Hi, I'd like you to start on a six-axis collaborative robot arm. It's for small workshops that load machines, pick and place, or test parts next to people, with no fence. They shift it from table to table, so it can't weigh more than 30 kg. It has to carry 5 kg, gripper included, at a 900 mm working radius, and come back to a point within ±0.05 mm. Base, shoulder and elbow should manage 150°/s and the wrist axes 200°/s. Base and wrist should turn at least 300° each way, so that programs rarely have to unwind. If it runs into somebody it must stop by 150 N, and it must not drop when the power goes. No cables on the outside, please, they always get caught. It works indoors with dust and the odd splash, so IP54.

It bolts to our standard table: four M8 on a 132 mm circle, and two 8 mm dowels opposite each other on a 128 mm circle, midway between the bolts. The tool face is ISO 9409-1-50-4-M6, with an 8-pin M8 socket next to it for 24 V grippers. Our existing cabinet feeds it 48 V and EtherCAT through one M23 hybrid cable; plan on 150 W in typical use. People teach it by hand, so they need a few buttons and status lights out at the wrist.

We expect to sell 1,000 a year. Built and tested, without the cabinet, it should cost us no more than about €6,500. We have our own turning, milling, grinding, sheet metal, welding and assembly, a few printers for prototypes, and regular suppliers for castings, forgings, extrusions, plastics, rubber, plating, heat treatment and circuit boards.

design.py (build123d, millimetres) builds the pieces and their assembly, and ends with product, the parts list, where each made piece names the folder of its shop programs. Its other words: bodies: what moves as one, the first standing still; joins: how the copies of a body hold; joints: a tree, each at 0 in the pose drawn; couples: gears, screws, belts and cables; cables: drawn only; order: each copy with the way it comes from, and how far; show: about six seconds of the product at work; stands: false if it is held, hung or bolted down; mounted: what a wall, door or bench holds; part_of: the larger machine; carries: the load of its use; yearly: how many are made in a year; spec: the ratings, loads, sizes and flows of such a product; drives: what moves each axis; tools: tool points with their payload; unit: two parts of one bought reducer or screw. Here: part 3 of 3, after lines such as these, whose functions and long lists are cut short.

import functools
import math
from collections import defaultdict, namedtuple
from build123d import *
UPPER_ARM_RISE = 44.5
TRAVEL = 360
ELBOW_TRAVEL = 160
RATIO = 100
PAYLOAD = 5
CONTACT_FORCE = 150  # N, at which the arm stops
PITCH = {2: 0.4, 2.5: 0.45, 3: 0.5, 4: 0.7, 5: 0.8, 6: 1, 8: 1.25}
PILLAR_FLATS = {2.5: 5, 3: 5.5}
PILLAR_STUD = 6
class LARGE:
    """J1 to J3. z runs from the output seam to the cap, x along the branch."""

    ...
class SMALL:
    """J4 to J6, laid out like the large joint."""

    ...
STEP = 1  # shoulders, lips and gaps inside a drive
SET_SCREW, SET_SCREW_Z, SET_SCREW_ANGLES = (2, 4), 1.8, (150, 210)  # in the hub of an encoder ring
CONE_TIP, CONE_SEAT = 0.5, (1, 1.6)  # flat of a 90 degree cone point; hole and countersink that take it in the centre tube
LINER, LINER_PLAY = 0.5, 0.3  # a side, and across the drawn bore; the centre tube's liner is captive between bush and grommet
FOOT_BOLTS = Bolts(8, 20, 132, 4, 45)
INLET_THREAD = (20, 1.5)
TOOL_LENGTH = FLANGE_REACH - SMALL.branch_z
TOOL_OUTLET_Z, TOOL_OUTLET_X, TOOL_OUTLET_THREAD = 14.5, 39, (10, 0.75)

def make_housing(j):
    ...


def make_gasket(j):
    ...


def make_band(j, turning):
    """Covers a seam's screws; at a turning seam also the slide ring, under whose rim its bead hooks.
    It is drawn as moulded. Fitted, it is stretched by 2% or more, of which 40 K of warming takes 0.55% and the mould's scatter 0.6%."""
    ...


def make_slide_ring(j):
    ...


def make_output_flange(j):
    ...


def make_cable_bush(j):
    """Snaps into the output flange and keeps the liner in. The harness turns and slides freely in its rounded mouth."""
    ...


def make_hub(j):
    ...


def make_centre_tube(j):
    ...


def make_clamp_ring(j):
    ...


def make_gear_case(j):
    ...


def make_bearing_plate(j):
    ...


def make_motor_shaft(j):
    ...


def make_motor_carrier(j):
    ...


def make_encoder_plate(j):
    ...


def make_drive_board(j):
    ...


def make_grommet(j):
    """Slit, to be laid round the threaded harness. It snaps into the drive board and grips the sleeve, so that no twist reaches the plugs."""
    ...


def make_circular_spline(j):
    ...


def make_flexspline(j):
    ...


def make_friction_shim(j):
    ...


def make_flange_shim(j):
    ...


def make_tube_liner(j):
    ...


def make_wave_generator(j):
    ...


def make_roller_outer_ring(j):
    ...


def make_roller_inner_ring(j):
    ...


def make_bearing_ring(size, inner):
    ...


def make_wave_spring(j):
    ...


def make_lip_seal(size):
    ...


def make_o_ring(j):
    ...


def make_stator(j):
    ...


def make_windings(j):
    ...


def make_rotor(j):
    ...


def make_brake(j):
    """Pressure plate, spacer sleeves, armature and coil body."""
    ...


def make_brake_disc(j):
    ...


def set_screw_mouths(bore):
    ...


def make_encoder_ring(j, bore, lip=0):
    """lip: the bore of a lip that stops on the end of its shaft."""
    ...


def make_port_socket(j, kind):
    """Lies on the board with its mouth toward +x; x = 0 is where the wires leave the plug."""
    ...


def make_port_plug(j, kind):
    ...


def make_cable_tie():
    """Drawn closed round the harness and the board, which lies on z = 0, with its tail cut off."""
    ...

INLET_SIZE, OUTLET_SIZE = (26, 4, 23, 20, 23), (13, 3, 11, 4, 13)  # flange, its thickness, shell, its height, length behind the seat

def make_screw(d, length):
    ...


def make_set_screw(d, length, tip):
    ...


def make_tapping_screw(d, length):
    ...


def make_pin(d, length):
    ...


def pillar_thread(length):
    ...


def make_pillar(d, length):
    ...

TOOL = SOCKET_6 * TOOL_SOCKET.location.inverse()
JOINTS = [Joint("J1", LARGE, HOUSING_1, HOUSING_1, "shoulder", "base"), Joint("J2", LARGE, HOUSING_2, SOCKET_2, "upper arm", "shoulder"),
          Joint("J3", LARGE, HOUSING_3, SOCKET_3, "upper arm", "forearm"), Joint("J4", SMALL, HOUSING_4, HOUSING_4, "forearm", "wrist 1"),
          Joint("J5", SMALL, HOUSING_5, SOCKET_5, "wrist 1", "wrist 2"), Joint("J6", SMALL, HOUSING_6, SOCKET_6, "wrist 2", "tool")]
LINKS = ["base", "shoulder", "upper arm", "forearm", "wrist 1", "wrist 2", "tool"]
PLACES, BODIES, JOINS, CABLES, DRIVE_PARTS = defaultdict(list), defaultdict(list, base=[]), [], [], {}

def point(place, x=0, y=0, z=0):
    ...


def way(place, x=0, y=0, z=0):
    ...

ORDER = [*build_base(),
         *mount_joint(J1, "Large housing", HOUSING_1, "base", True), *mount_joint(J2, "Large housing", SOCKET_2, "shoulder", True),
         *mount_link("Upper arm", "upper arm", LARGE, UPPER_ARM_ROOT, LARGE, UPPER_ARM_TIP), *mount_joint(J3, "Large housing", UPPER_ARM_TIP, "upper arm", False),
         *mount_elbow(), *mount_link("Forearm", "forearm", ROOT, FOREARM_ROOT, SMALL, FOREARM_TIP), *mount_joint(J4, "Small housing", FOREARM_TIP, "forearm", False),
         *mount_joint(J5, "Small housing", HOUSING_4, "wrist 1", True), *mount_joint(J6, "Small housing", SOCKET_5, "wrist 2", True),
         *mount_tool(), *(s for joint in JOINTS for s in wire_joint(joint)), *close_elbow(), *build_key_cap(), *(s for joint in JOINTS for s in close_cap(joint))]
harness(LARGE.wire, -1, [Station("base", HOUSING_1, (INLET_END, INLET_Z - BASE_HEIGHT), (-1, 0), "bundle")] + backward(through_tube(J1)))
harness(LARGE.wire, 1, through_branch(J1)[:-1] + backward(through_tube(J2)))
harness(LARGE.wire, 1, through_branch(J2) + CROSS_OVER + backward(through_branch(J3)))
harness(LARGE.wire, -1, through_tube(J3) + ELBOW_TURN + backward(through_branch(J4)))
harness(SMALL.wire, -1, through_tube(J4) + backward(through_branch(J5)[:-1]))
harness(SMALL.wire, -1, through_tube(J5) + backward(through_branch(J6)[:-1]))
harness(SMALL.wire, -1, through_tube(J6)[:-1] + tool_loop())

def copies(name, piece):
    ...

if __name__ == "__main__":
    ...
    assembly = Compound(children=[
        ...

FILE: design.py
        *copies("Large crossed roller inner ring", make_roller_inner_ring(LARGE)),  # Large crossed roller inner ring
        *copies("Large flexspline", make_flexspline(LARGE)),  # Large flexspline
        *copies("Large crossed roller outer ring", make_roller_outer_ring(LARGE)),  # Large crossed roller outer ring
        *copies("Large output seal", make_lip_seal(LARGE.output_seal)),  # Large output seal
        *copies("Large friction shim", make_friction_shim(LARGE)),  # Large friction shim
        *copies("Large flange shim", make_flange_shim(LARGE)),  # Large flange shim
        *copies("Large tube liner", make_tube_liner(LARGE)),  # Large tube liner
        *copies("Large tube seal", make_lip_seal(LARGE.tube_seal)),  # Large tube seal
        *copies("Large circular spline", make_circular_spline(LARGE)),  # Large circular spline
        *copies("Large slide ring", make_slide_ring(LARGE)),  # Large slide ring
        *copies("Large cable bush", make_cable_bush(LARGE)),  # Large cable bush
        *copies("Large bearing plate", make_bearing_plate(LARGE)),  # Large bearing plate
        *copies("Large motor shaft", make_motor_shaft(LARGE)),  # Large motor shaft
        *copies("Large rotor", make_rotor(LARGE)),  # Large rotor
        *copies("Large wave generator", make_wave_generator(LARGE)),  # Large wave generator
        *copies("Large motor bearing outer ring", make_bearing_ring(LARGE.bearing, False)),  # Large motor bearing outer ring
        *copies("Large motor bearing inner ring", make_bearing_ring(LARGE.bearing, True)),  # Large motor bearing inner ring
        *copies("Large input seal", make_lip_seal(LARGE.input_seal)),  # Large input seal
        *copies("Large motor carrier", make_motor_carrier(LARGE)),  # Large motor carrier
        *copies("Large stator", make_stator(LARGE)),  # Large stator
        *copies("Large windings", make_windings(LARGE)),  # Large windings
        *copies("Large encoder plate", make_encoder_plate(LARGE)),  # Large encoder plate
        *copies("Large drive board", make_drive_board(LARGE)),  # Large drive board
        *copies("Large harness socket", make_port_socket(LARGE, "harness")),  # Large harness socket
        *copies("Large power socket", make_port_socket(LARGE, "power")),  # Large power socket
        *copies("Large O-ring", make_o_ring(LARGE)),  # Large O-ring
        *copies("Large wave spring", make_wave_spring(LARGE)),  # Large wave spring
        *copies("Large tube bearing outer ring", make_bearing_ring(LARGE.tube_bearing, False)),  # Large tube bearing outer ring
        *copies("Large tube bearing inner ring", make_bearing_ring(LARGE.tube_bearing, True)),  # Large tube bearing inner ring
        *copies("Large brake", make_brake(LARGE)),  # Large brake
        *copies("Large brake disc", make_brake_disc(LARGE)),  # Large brake disc
        *copies("Large motor encoder ring", make_encoder_ring(LARGE, LARGE.shaft_end)),  # Large motor encoder ring
        *copies("Large output encoder ring", make_encoder_ring(LARGE, LARGE.tube, LARGE.tube_bore)),  # Large output encoder ring
        *copies("Large harness plug", make_port_plug(LARGE, "harness")),  # Large harness plug
        *copies("Large power plug", make_port_plug(LARGE, "power")),  # Large power plug
        *copies("Large housing", make_housing(LARGE)),  # Large housing
        *copies("Large grommet", make_grommet(LARGE)),  # Large grommet
        *copies("Large joint band", make_band(LARGE, True)),  # Large joint band
        *copies("Large link band", make_band(LARGE, False)),  # Large link band
        *copies("Large cap gasket", make_gasket(LARGE)),  # Large cap gasket
        *copies("Small link band", make_band(SMALL, False)),  # Small link band
        *copies("Small gear case", make_gear_case(SMALL)),  # Small gear case
        *copies("Small clamp ring", make_clamp_ring(SMALL)),  # Small clamp ring
        *copies("Small hub", make_hub(SMALL)),  # Small hub
        *copies("Small centre tube", make_centre_tube(SMALL)),  # Small centre tube
        *copies("Small output flange", make_output_flange(SMALL)),  # Small output flange
        *copies("Small crossed roller inner ring", make_roller_inner_ring(SMALL)),  # Small crossed roller inner ring
        *copies("Small flexspline", make_flexspline(SMALL)),  # Small flexspline
        *copies("Small crossed roller outer ring", make_roller_outer_ring(SMALL)),  # Small crossed roller outer ring
        *copies("Small output seal", make_lip_seal(SMALL.output_seal)),  # Small output seal
        *copies("Small friction shim", make_friction_shim(SMALL)),  # Small friction shim
        *copies("Small flange shim", make_flange_shim(SMALL)),  # Small flange shim
        *copies("Small tube liner", make_tube_liner(SMALL)),  # Small tube liner
        *copies("Small tube seal", make_lip_seal(SMALL.tube_seal)),  # Small tube seal
        *copies("Small circular spline", make_circular_spline(SMALL)),  # Small circular spline
        *copies("Small slide ring", make_slide_ring(SMALL)),  # Small slide ring
        *copies("Small cable bush", make_cable_bush(SMALL)),  # Small cable bush
        *copies("Small bearing plate", make_bearing_plate(SMALL)),  # Small bearing plate
        *copies("Small motor shaft", make_motor_shaft(SMALL)),  # Small motor shaft
        *copies("Small rotor", make_rotor(SMALL)),  # Small rotor
        *copies("Small wave generator", make_wave_generator(SMALL)),  # Small wave generator
        *copies("Small motor bearing outer ring", make_bearing_ring(SMALL.bearing, False)),  # Small motor bearing outer ring
        *copies("Small motor bearing inner ring", make_bearing_ring(SMALL.bearing, True)),  # Small motor bearing inner ring
        *copies("Small input seal", make_lip_seal(SMALL.input_seal)),  # Small input seal
        *copies("Small motor carrier", make_motor_carrier(SMALL)),  # Small motor carrier
        *copies("Small stator", make_stator(SMALL)),  # Small stator
        *copies("Small windings", make_windings(SMALL)),  # Small windings
        *copies("Small encoder plate", make_encoder_plate(SMALL)),  # Small encoder plate
        *copies("Small drive board", make_drive_board(SMALL)),  # Small drive board
        *copies("Small harness socket", make_port_socket(SMALL, "harness")),  # Small harness socket
        *copies("Small power socket", make_port_socket(SMALL, "power")),  # Small power socket
        *copies("Small O-ring", make_o_ring(SMALL)),  # Small O-ring
        *copies("Small wave spring", make_wave_spring(SMALL)),  # Small wave spring
        *copies("Small tube bearing outer ring", make_bearing_ring(SMALL.tube_bearing, False)),  # Small tube bearing outer ring
        *copies("Small tube bearing inner ring", make_bearing_ring(SMALL.tube_bearing, True)),  # Small tube bearing inner ring
        *copies("Small brake", make_brake(SMALL)),  # Small brake
        *copies("Small brake disc", make_brake_disc(SMALL)),  # Small brake disc
        *copies("Small motor encoder ring", make_encoder_ring(SMALL, SMALL.shaft_end)),  # Small motor encoder ring
        *copies("Small output encoder ring", make_encoder_ring(SMALL, SMALL.tube, SMALL.tube_bore)),  # Small output encoder ring
        *copies("Small harness plug", make_port_plug(SMALL, "harness")),  # Small harness plug
        *copies("Small power plug", make_port_plug(SMALL, "power")),  # Small power plug
        *copies("Small housing", make_housing(SMALL)),  # Small housing
        *copies("Small grommet", make_grommet(SMALL)),  # Small grommet
        *copies("Small joint band", make_band(SMALL, True)),  # Small joint band
        *copies("Small cap gasket", make_gasket(SMALL)),  # Small cap gasket
        *copies("Pillar M2.5x5", make_pillar(2.5, 5)),  # Pillar M2.5x5
        *copies("Pillar M2.5x6", make_pillar(2.5, 6)),  # Pillar M2.5x6
        *copies("Pillar M2.5x20", make_pillar(2.5, 20)),  # Pillar M2.5x20
        *copies("Pillar M2.5x55", make_pillar(2.5, 55)),  # Pillar M2.5x55
        *copies("Pillar M2.5x60", make_pillar(2.5, 60)),  # Pillar M2.5x60
        *copies("Pillar M3x6", make_pillar(3, 6)),  # Pillar M3x6
        *copies("Pillar M3x20", make_pillar(3, 20)),  # Pillar M3x20
        *copies("Pillar M3x65", make_pillar(3, 65)),  # Pillar M3x65
        *copies("Pin 2.5x8", make_pin(2.5, 8)),  # Pin 2.5x8
        *copies("Pin 3x10", make_pin(3, 10)),  # Pin 3x10
        *copies("Pin 3x30", make_pin(3, 30)),  # Pin 3x30
        *copies("Pin 5x55", make_pin(5, 55)),  # Pin 5x55
        *copies("Screw M2x4", make_screw(2, 4)),  # Screw M2x4
        *copies("Screw M2x8", make_screw(2, 8)),  # Screw M2x8
        *copies("Screw M2x16", make_screw(2, 16)),  # Screw M2x16
        *copies("Screw M2.5x5", make_screw(2.5, 5)),  # Screw M2.5x5
        *copies("Screw M2.5x6", make_screw(2.5, 6)),  # Screw M2.5x6
        *copies("Screw M2.5x8", make_screw(2.5, 8)),  # Screw M2.5x8
        *copies("Screw M2.5x10", make_screw(2.5, 10)),  # Screw M2.5x10
        *copies("Screw M2.5x12", make_screw(2.5, 12)),  # Screw M2.5x12
        *copies("Screw M3x6", make_screw(3, 6)),  # Screw M3x6
        *copies("Screw M3x8", make_screw(3, 8)),  # Screw M3x8
        *copies("Screw M3x10", make_screw(3, 10)),  # Screw M3x10
        *copies("Screw M3x12", make_screw(3, 12)),  # Screw M3x12
        *copies("Screw M3x16", make_screw(3, 16)),  # Screw M3x16
        *copies("Screw M3x20", make_screw(3, 20)),  # Screw M3x20
        *copies("Screw M3x25", make_screw(3, 25)),  # Screw M3x25
        *copies("Screw M4x8", make_screw(4, 8)),  # Screw M4x8
        *copies("Screw M4x12", make_screw(4, 12)),  # Screw M4x12
        *copies("Screw M4x20", make_screw(4, 20)),  # Screw M4x20
        *copies("Screw M5x16", make_screw(5, 16)),  # Screw M5x16
        *copies("Screw M5x40", make_screw(5, 40)),  # Screw M5x40
        *copies("Screw M6x25", make_screw(6, 25)),  # Screw M6x25
        *copies("Screw M8x20", make_screw(8, 20)),  # Screw M8x20
        *copies("Set screw M2x4", make_set_screw(2, 4, 1)),  # Set screw M2x4
        *copies("Cone point screw", make_set_screw(*SET_SCREW, CONE_TIP)),  # Cone point screw
        *copies("Cable tie", make_cable_tie()),  # Cable tie
        *copies("Tapping screw 2.2x6.5", make_tapping_screw(2.2, 6.5)),  # Tapping screw 2.2x6.5
    ])


GREY, WHITE, BLUE = "#c3c7d0 paint", "#f4f4f2 paint", "#3340b4 rubber"
FOOT_BOLT = f"Screw M{FOOT_BOLTS.d}x{FOOT_BOLTS.length}"
ANCHORS = [f"{FOOT_BOLT}-{k + 1}" for k in range(FOOT_BOLTS.count)]
CAST, BAR, SHEET = "aluminium A356", "aluminium 6061-T6", "aluminium 5052-H32"  # the castings are ordered in temper T6, and machined so


def made(name, material, finish):
    return {name: {"folder": name.lower().replace(" ", "_"), "material": material, "finish": finish}}


def bought(name, what, material, finish, grams, **more):
    return {name: {"bought": what, "material": material, "finish": finish, "grams": grams, **more}}


def thread(male, d, pitch, low, high, place=Pos()):
    return {"male": male, "d": d, "pitch": pitch, "from": point(place, z=high), "to": point(place, z=low)}


def joint_pieces(j, motor, brake, amps, grams):
    n, sizes = j.name + " ", lambda size: " x ".join(map(str, size[:3]))
    gear = f"strain wave reducer, cup component set {j.gear_size} with hollow wave generator, {RATIO} to 1, {j.rated} N m"  # ring, boss and cam are bored and drilled to order
    roller, ball, slim = f"crossed roller bearing {sizes(j.roller)}, split outer ring", f"thin section bearing {sizes(j.bearing)}, radial, C3, shielded", f"thin section bearing {sizes(j.tube_bearing)}, radial, sealed 2RS"
    units = [("circular spline", gear, "cast iron", "grey steel"), ("flexspline", gear, "alloy steel", "bright steel"), ("wave generator", gear, "bearing steel", "bright steel"),
             ("crossed roller outer ring", roller, "bearing steel", "ground steel"), ("crossed roller inner ring", roller, "bearing steel", "ground steel"),
             ("stator", motor, "laminated silicon steel", "steel"), ("windings", motor, "copper, potted", "copper"), ("rotor", motor, "steel ring with neodymium magnets", "nickel"),
             ("motor bearing outer ring", ball, "bearing steel", "ground steel"), ("motor bearing inner ring", ball, "bearing steel", "ground steel"),
             ("tube bearing outer ring", slim, "bearing steel", "ground steel"), ("tube bearing inner ring", slim, "bearing steel", "ground steel"),
             ("brake", brake, "steel", "blackened steel"), ("brake disc", brake, "friction lining on steel", "brown plastic"),
             ("motor encoder ring", f"magnetic encoder ring {j.encoder}, hub bore {j.shaft_end}, 17 bit", "steel", "blackened steel"),
             ("output encoder ring", f"magnetic encoder ring {j.encoder}, hub bore {j.tube} with a stop lip, absolute 19 bit", "steel", "blackened steel"),
             ("output seal", f"rotary shaft seal {sizes(j.output_seal)}, nbr", "rubber NBR", "black rubber"), ("input seal", f"rotary shaft seal {sizes(j.input_seal)}, fkm", "rubber FKM", "brown rubber"),
             ("tube seal", f"rotary shaft seal {sizes(j.tube_seal)}, fkm", "rubber FKM", "brown rubber"), ("O-ring", f"O-ring {j.o_ring} x {j.cord}, nbr 70", "rubber NBR", "black rubber"),
             ("friction shim", f"diamond-coated friction shim for a size {j.gear_size} flexspline", "spring steel", "nickel"),
             ("flange shim", f"diamond-coated friction shim for {j.flange_screws.count} M{j.flange_screws.d} on a {j.flange_screws.circle} circle", "spring steel", "nickel"),
             ("tube liner", f"PTFE sleeving {j.tube_bore - 2 * LINER:g} x {j.tube_bore - LINER_PLAY:g}, cut to length", "PTFE", "white plastic"),
             ("power socket", f"keyed board socket, 2 power contacts {amps} A", "PA66", "black plastic"),
             ("power plug", f"keyed latching plug, crimped, 2 power contacts {amps} A", "PA66", "yellow plastic"),
             ("harness socket", f"keyed board socket, earth contact {amps} A and 6 signal contacts 2 A", "PA66", "black plastic"),
             ("harness plug", f"keyed latching plug, crimped, earth contact {amps} A and 6 signal contacts 2 A", "PA66", "white plastic")]
    pieces = {**made(n + "housing", CAST, GREY if j is LARGE else WHITE), **made(n + "output flange", "aluminium 7075-T6", "grey anodised aluminium"), **made(n + "hub", "steel C45", "blackened steel"),
              **made(n + "motor shaft", "alloy steel 42CrMo4", "ground steel"), **made(n + "encoder plate", SHEET, "aluminium"), **made(n + "drive board", "FR4", "green"),
              **made(n + "clamp ring", "steel C45", "blackened steel"), **made(n + "slide ring", "acetal (POM)", "black plastic"), **made(n + "cap gasket", "foam", "#c3c7d0 rubber"),
              **made(n + "cable bush", "silicone", "black rubber"), **made(n + "joint band", "rubber CR", BLUE), **made(n + "link band", "rubber CR", BLUE),
              **made(n + "grommet", "silicone", "black rubber"), **made(n + "centre tube", "case-hardening steel 16MnCr5", "ground steel"),
              **bought(n + "wave spring", f"wave spring washer for a {j.bearing[1]} bearing seat, free height 2, fitted height {STEP}", "spring steel", "blackened steel", 1)}
    for piece in ("gear case", "bearing plate", "motor carrier"):
        pieces |= made(n + piece, BAR, "aluminium")
    for (piece, *unit), mass in zip(units, grams, strict=True):
        pieces |= bought(n + piece, *unit, mass)
    d, length = SET_SCREW
    for piece, bore in (("motor encoder ring", j.shaft_end), ("output encoder ring", j.tube)):
        pieces[n + piece]["threads"] = [thread(False, d, PITCH[d], -length, 0, mouth) for mouth in set_screw_mouths(bore)]
    return pieces


def standard_pieces():
    pieces = {}
    for name in PLACES:
        kind, _, size = name.rpartition(" ")
        if kind == "Pillar":
            d, length = map(float, size[1:].split("x"))
            pieces |= bought(name, f"male-female hexagon standoff M{d:g} x {length:g} + {PILLAR_STUD}, {PILLAR_FLATS[d]} across flats, steel", "steel", "zinc steel", round(0.0068 * PILLAR_FLATS[d] ** 2 * length, 1),
                             threads=[thread(True, d, PITCH[d], -PILLAR_STUD, 0), thread(False, d, PITCH[d], length - pillar_thread(length), length)])
        elif standard := {"Screw": "ISO4762", "Set screw": "ISO4026", "Tapping screw": "TAPPING", "Pin": "ISO2338"}.get(kind):
            pieces[name] = {"bought": f"{standard} {size}"}
    pieces[FOOT_BOLT] |= {"hosted": True, "finish": "zinc steel"}  # they go into the table
    return pieces


def hinges(joint, low, high):
    """A positive angle turns the output flange right-handed about the housing's z."""
    on, moves = sorted((joint.fixed, joint.output), key=LINKS.index)
    return [{"name": joint.name, "type": "hinge", "on": on, "moves": moves, "at": point(joint.frame), "axis": way(joint.frame, z=1 if moves == joint.output else -1), "range": [low, high]},
            {"name": joint.name + " rotor", "type": "hinge", "on": joint.fixed, "moves": joint.name + " rotor", "at": point(joint.frame, z=joint.size.rotor_z), "axis": way(joint.frame, z=1)}]


def pose(seconds, *turns):
    return {"move": {joint.name: turn for joint, turn in zip(JOINTS, turns)}, "seconds": seconds}


# How far each axis is from the controller's zero, at which the arm stands upright and the two marks of every turning seam are in line
ZERO = [90, 90 - UPPER_ARM_RISE, -UPPER_ARM_RISE, 0, 0, 0]
LIMITS = [TRAVEL, TRAVEL, ELBOW_TRAVEL, TRAVEL, TRAVEL, TRAVEL]

product = {
    "name": "Six-axis collaborative robot arm, 5 kg",
    "yearly": 1000,
    "pieces": {
        **made("Base", CAST, GREY), **made("Base plate", SHEET, "aluminium"), **made("Upper arm", CAST, GREY), **made("Elbow", CAST, WHITE), **made("Forearm", CAST, WHITE),
        **made("Elbow cover", "ABS", "#f4f4f2 plastic"), **made("Large cap", "ABS", "#f4f4f2 plastic"), **made("Wrist cap", "ABS", "#b9bfc8 plastic"), **made("Key cap", "ABS", "#b9bfc8 plastic"),
        **made("Key pad", "silicone", "#39454f rubber"), **made("Lens", "PC", "#6cf0b4 plastic"), **made("Tool flange", BAR, "anodised aluminium"),
        **made("Base gasket", "foam", "black rubber"), **made("Elbow gasket", "foam", "#e8e8e6 rubber"), **made("Key board", "FR4", "green"), **made("Tool board", "FR4", "green"),
        **joint_pieces(LARGE, "frameless torque motor 85 x 23, bore 51, 2.4 N m, 48 V, wound for 3000 rpm", "hollow spring-applied brake 2 N m, 48 V 10 W, 69 x 14", 25,
                       [445, 178, 267, 173, 127, 291, 170, 191, 15, 17, 3, 3, 230, 15, 24, 30, 14, 6, 2, 1.3, 2, 3.5, 5, 1, 1, 1, 1]),
        **joint_pieces(SMALL, "frameless torque motor 50 x 14, bore 26, 0.42 N m, 48 V, 3800 rpm", "hollow spring-applied brake 0.5 N m, 48 V 6 W, 44 x 12", 12,
                       [75, 30, 45, 71, 49, 69, 43, 49, 4, 3, 2, 1, 70, 5, 14, 16, 4, 2, 1, 0.5, 0.5, 0.7, 2, 0.5, 0.5, 0.5, 0.5]),
        **bought("Read head", "magnetic encoder read head, 3.3 V, SSI, with two locating pegs and ribbon lead", "plastic", "black plastic", 2),
        **bought("Motor connector", "keyed board socket with plug, 3 poles, 20 A, 35 A peak, and 2 signal contacts", "PA66", "yellow plastic", 2),
        **bought("Signal connector", "keyed board socket with plug, 1 mm pitch, 1 A", "PA66", "white plastic", 0.4),
        **bought("Base socket", "M23 hybrid panel socket, 48 V 30 A, two auxiliary contacts, earth and Ethernet, M20 x 1.5, sealed", "brass, nickel plated", "nickel", 70, threads=[thread(True, *INLET_THREAD, -INLET_SIZE[4], 0)]),
        **bought("Tool socket", "circular connector M8 A, 8 pins, panel, front mount, 30 V, sealed", "brass, nickel plated", "nickel", 7, threads=[thread(True, *TOOL_OUTLET_THREAD, -OUTLET_SIZE[4], 0)]),
        **bought("Earth tag", "crimp ring terminal M4, bare, 2.5 mm2", "copper", "tin", 1),
        **bought("Cable tie", "cable tie 2.5 x 100, nylon, 80 N", "PA66", "white plastic", 0.3, flexible=True),
        **bought("Cone point screw", "socket set screw with cone point, ISO 4027 M{} x {}".format(*SET_SCREW), "steel", "blackened steel", 0.1,
                 threads=[thread(True, SET_SCREW[0], PITCH[SET_SCREW[0]], (SET_SCREW[0] - CONE_TIP) / 2 - SET_SCREW[1], 0)]),
        **standard_pieces()},
    "bodies": dict(BODIES),
    "joins": JOINS,
    "joints": [h for joint, zero, limit in zip(JOINTS, ZERO, LIMITS) for h in hinges(joint, zero - limit, zero + limit)],
    "couples": [{"follows": joint.name + " rotor", "drive": joint.name, "ratio": -RATIO, "between": DRIVE_PARTS[joint.name]["gear"], "unit": True} for joint in JOINTS],
    "drives": [{"joint": joint.name, "by": DRIVE_PARTS[joint.name]["motor"], "rated": joint.size.rated, "peak": joint.size.peak, "speed": joint.size.speed, "brake": True} for joint in JOINTS],
    "tools": [{"on": "Tool flange-1", "at": point(TOOL, z=TOOL_LENGTH), "payload_kg": PAYLOAD}],
    # Rails. Three 48 V rails (PELV) come from the cabinet, each fused there, through the base socket, and go from board to board; the black wire is their return.
    # - Motors, 20 A at the peak: the red wire, 2.5 mm2 as far as J4. Each wrist board has a 10 A fuse at its inlet, and the wire behind it is 1 mm2.
    # - Brakes, 1 A, fused at 1.6 A: the blue core, 0.25 mm2. It has no connection to the bridges, so a turning motor can't feed it.
    # - Logic, 1 A, fused at 1.6 A: the yellow core. From it each drive board makes 12 V, 0.3 A for its gate drivers and 3.3 V, 0.5 A for its logic and read heads;
    #   the tool board makes 3.3 V, and 24 V for the tool socket behind a switch that limits its current to 0.8 A.
    # The two white twisted pairs are the EtherCAT bus.
    # Earth is the green wire, as thick as the red one beside it and on contacts of the same rating. It comes from the base socket's earth contact, like the base's own lead.
    # On every board two 3 mm tracks without vias (0.21 mm2; they bear 3500 A2s, and the 20 A fuse clears at some 500) join it to a steel pillar, and so to the link.
    # Each motor hangs on its board's three-phase bridge by the orange lead, each brake on the board's brake switch by the flat blue lead,
    # and both read heads on its encoder inputs by grey ribbons. A ribbon joins the key board to the J6 drive board, another the tool socket to the tool board.
    # The brown pair joins each winding's thermistor to an analogue input of its board, through the motor's plug; at 120 C, or with the pair open, the arm stops.
    # The emergency stop is wired to the cabinet: the drives brake, then its safety relays open the motor rail and the brake rail, and the springs close the brakes.
    # Logic, encoders and tool stay on. A hold-to-run key in the cabinet gives back the brake rail alone, so that one axis at a time can be freed without drive power.
    # Each board keeps its joint's count of turns and the calibrated zeros of both encoders in its FRAM, and the cabinet keeps a copy. The brakes open only while the logic
    # counts, and a joint that was forced without power is taken to stand in the nearest turn. After a repair the joint is set to its marks (within 0.5 degrees), in the turn
    # in which its cores lie straight under the grommet. That finds the motor's turn (3.6 degrees), and the encoder that was not disturbed gives the exact zero.
    "cables": CABLES,
    "order": ORDER,
    "show": [pose(1.3, 30, 15, 45, 30, 90, -180), pose(0.5, 30, 2, 48, 46, 90, -180), pose(0.4, 30, 15, 45, 30, 90, -180), pose(1.3, -15, 55, 20, 25, 90, 0),
             pose(1.3, -60, 15, 45, 30, 90, 185), pose(0.5, -60, 2, 48, 46, 90, 185), pose(1.4, 0, 0, 0, 0, 0, 0)],
    "carries": [{"on": ["Tool flange-1"], "newtons": round(9.81 * PAYLOAD)}],
    "stands": False,
    "part_of": "robot cell, to whose table it is bolted",  # the arm is sold by itself; only its foot bolts need the table
    "mounted": ["Base-1", *ANCHORS],
    "spec": {"grams": 25000, "volts": 48, "watts": 150, "ip": 54, "mates": [["Tool flange-1", "PCD 50"], ["Base-1", "PCD 132"]],
             "loads": [{"on": "Tool flange-1", "newtons": CONTACT_FORCE, "way": [0, 1, 0], "at": point(TOOL, z=TOOL_LENGTH)}]},
}
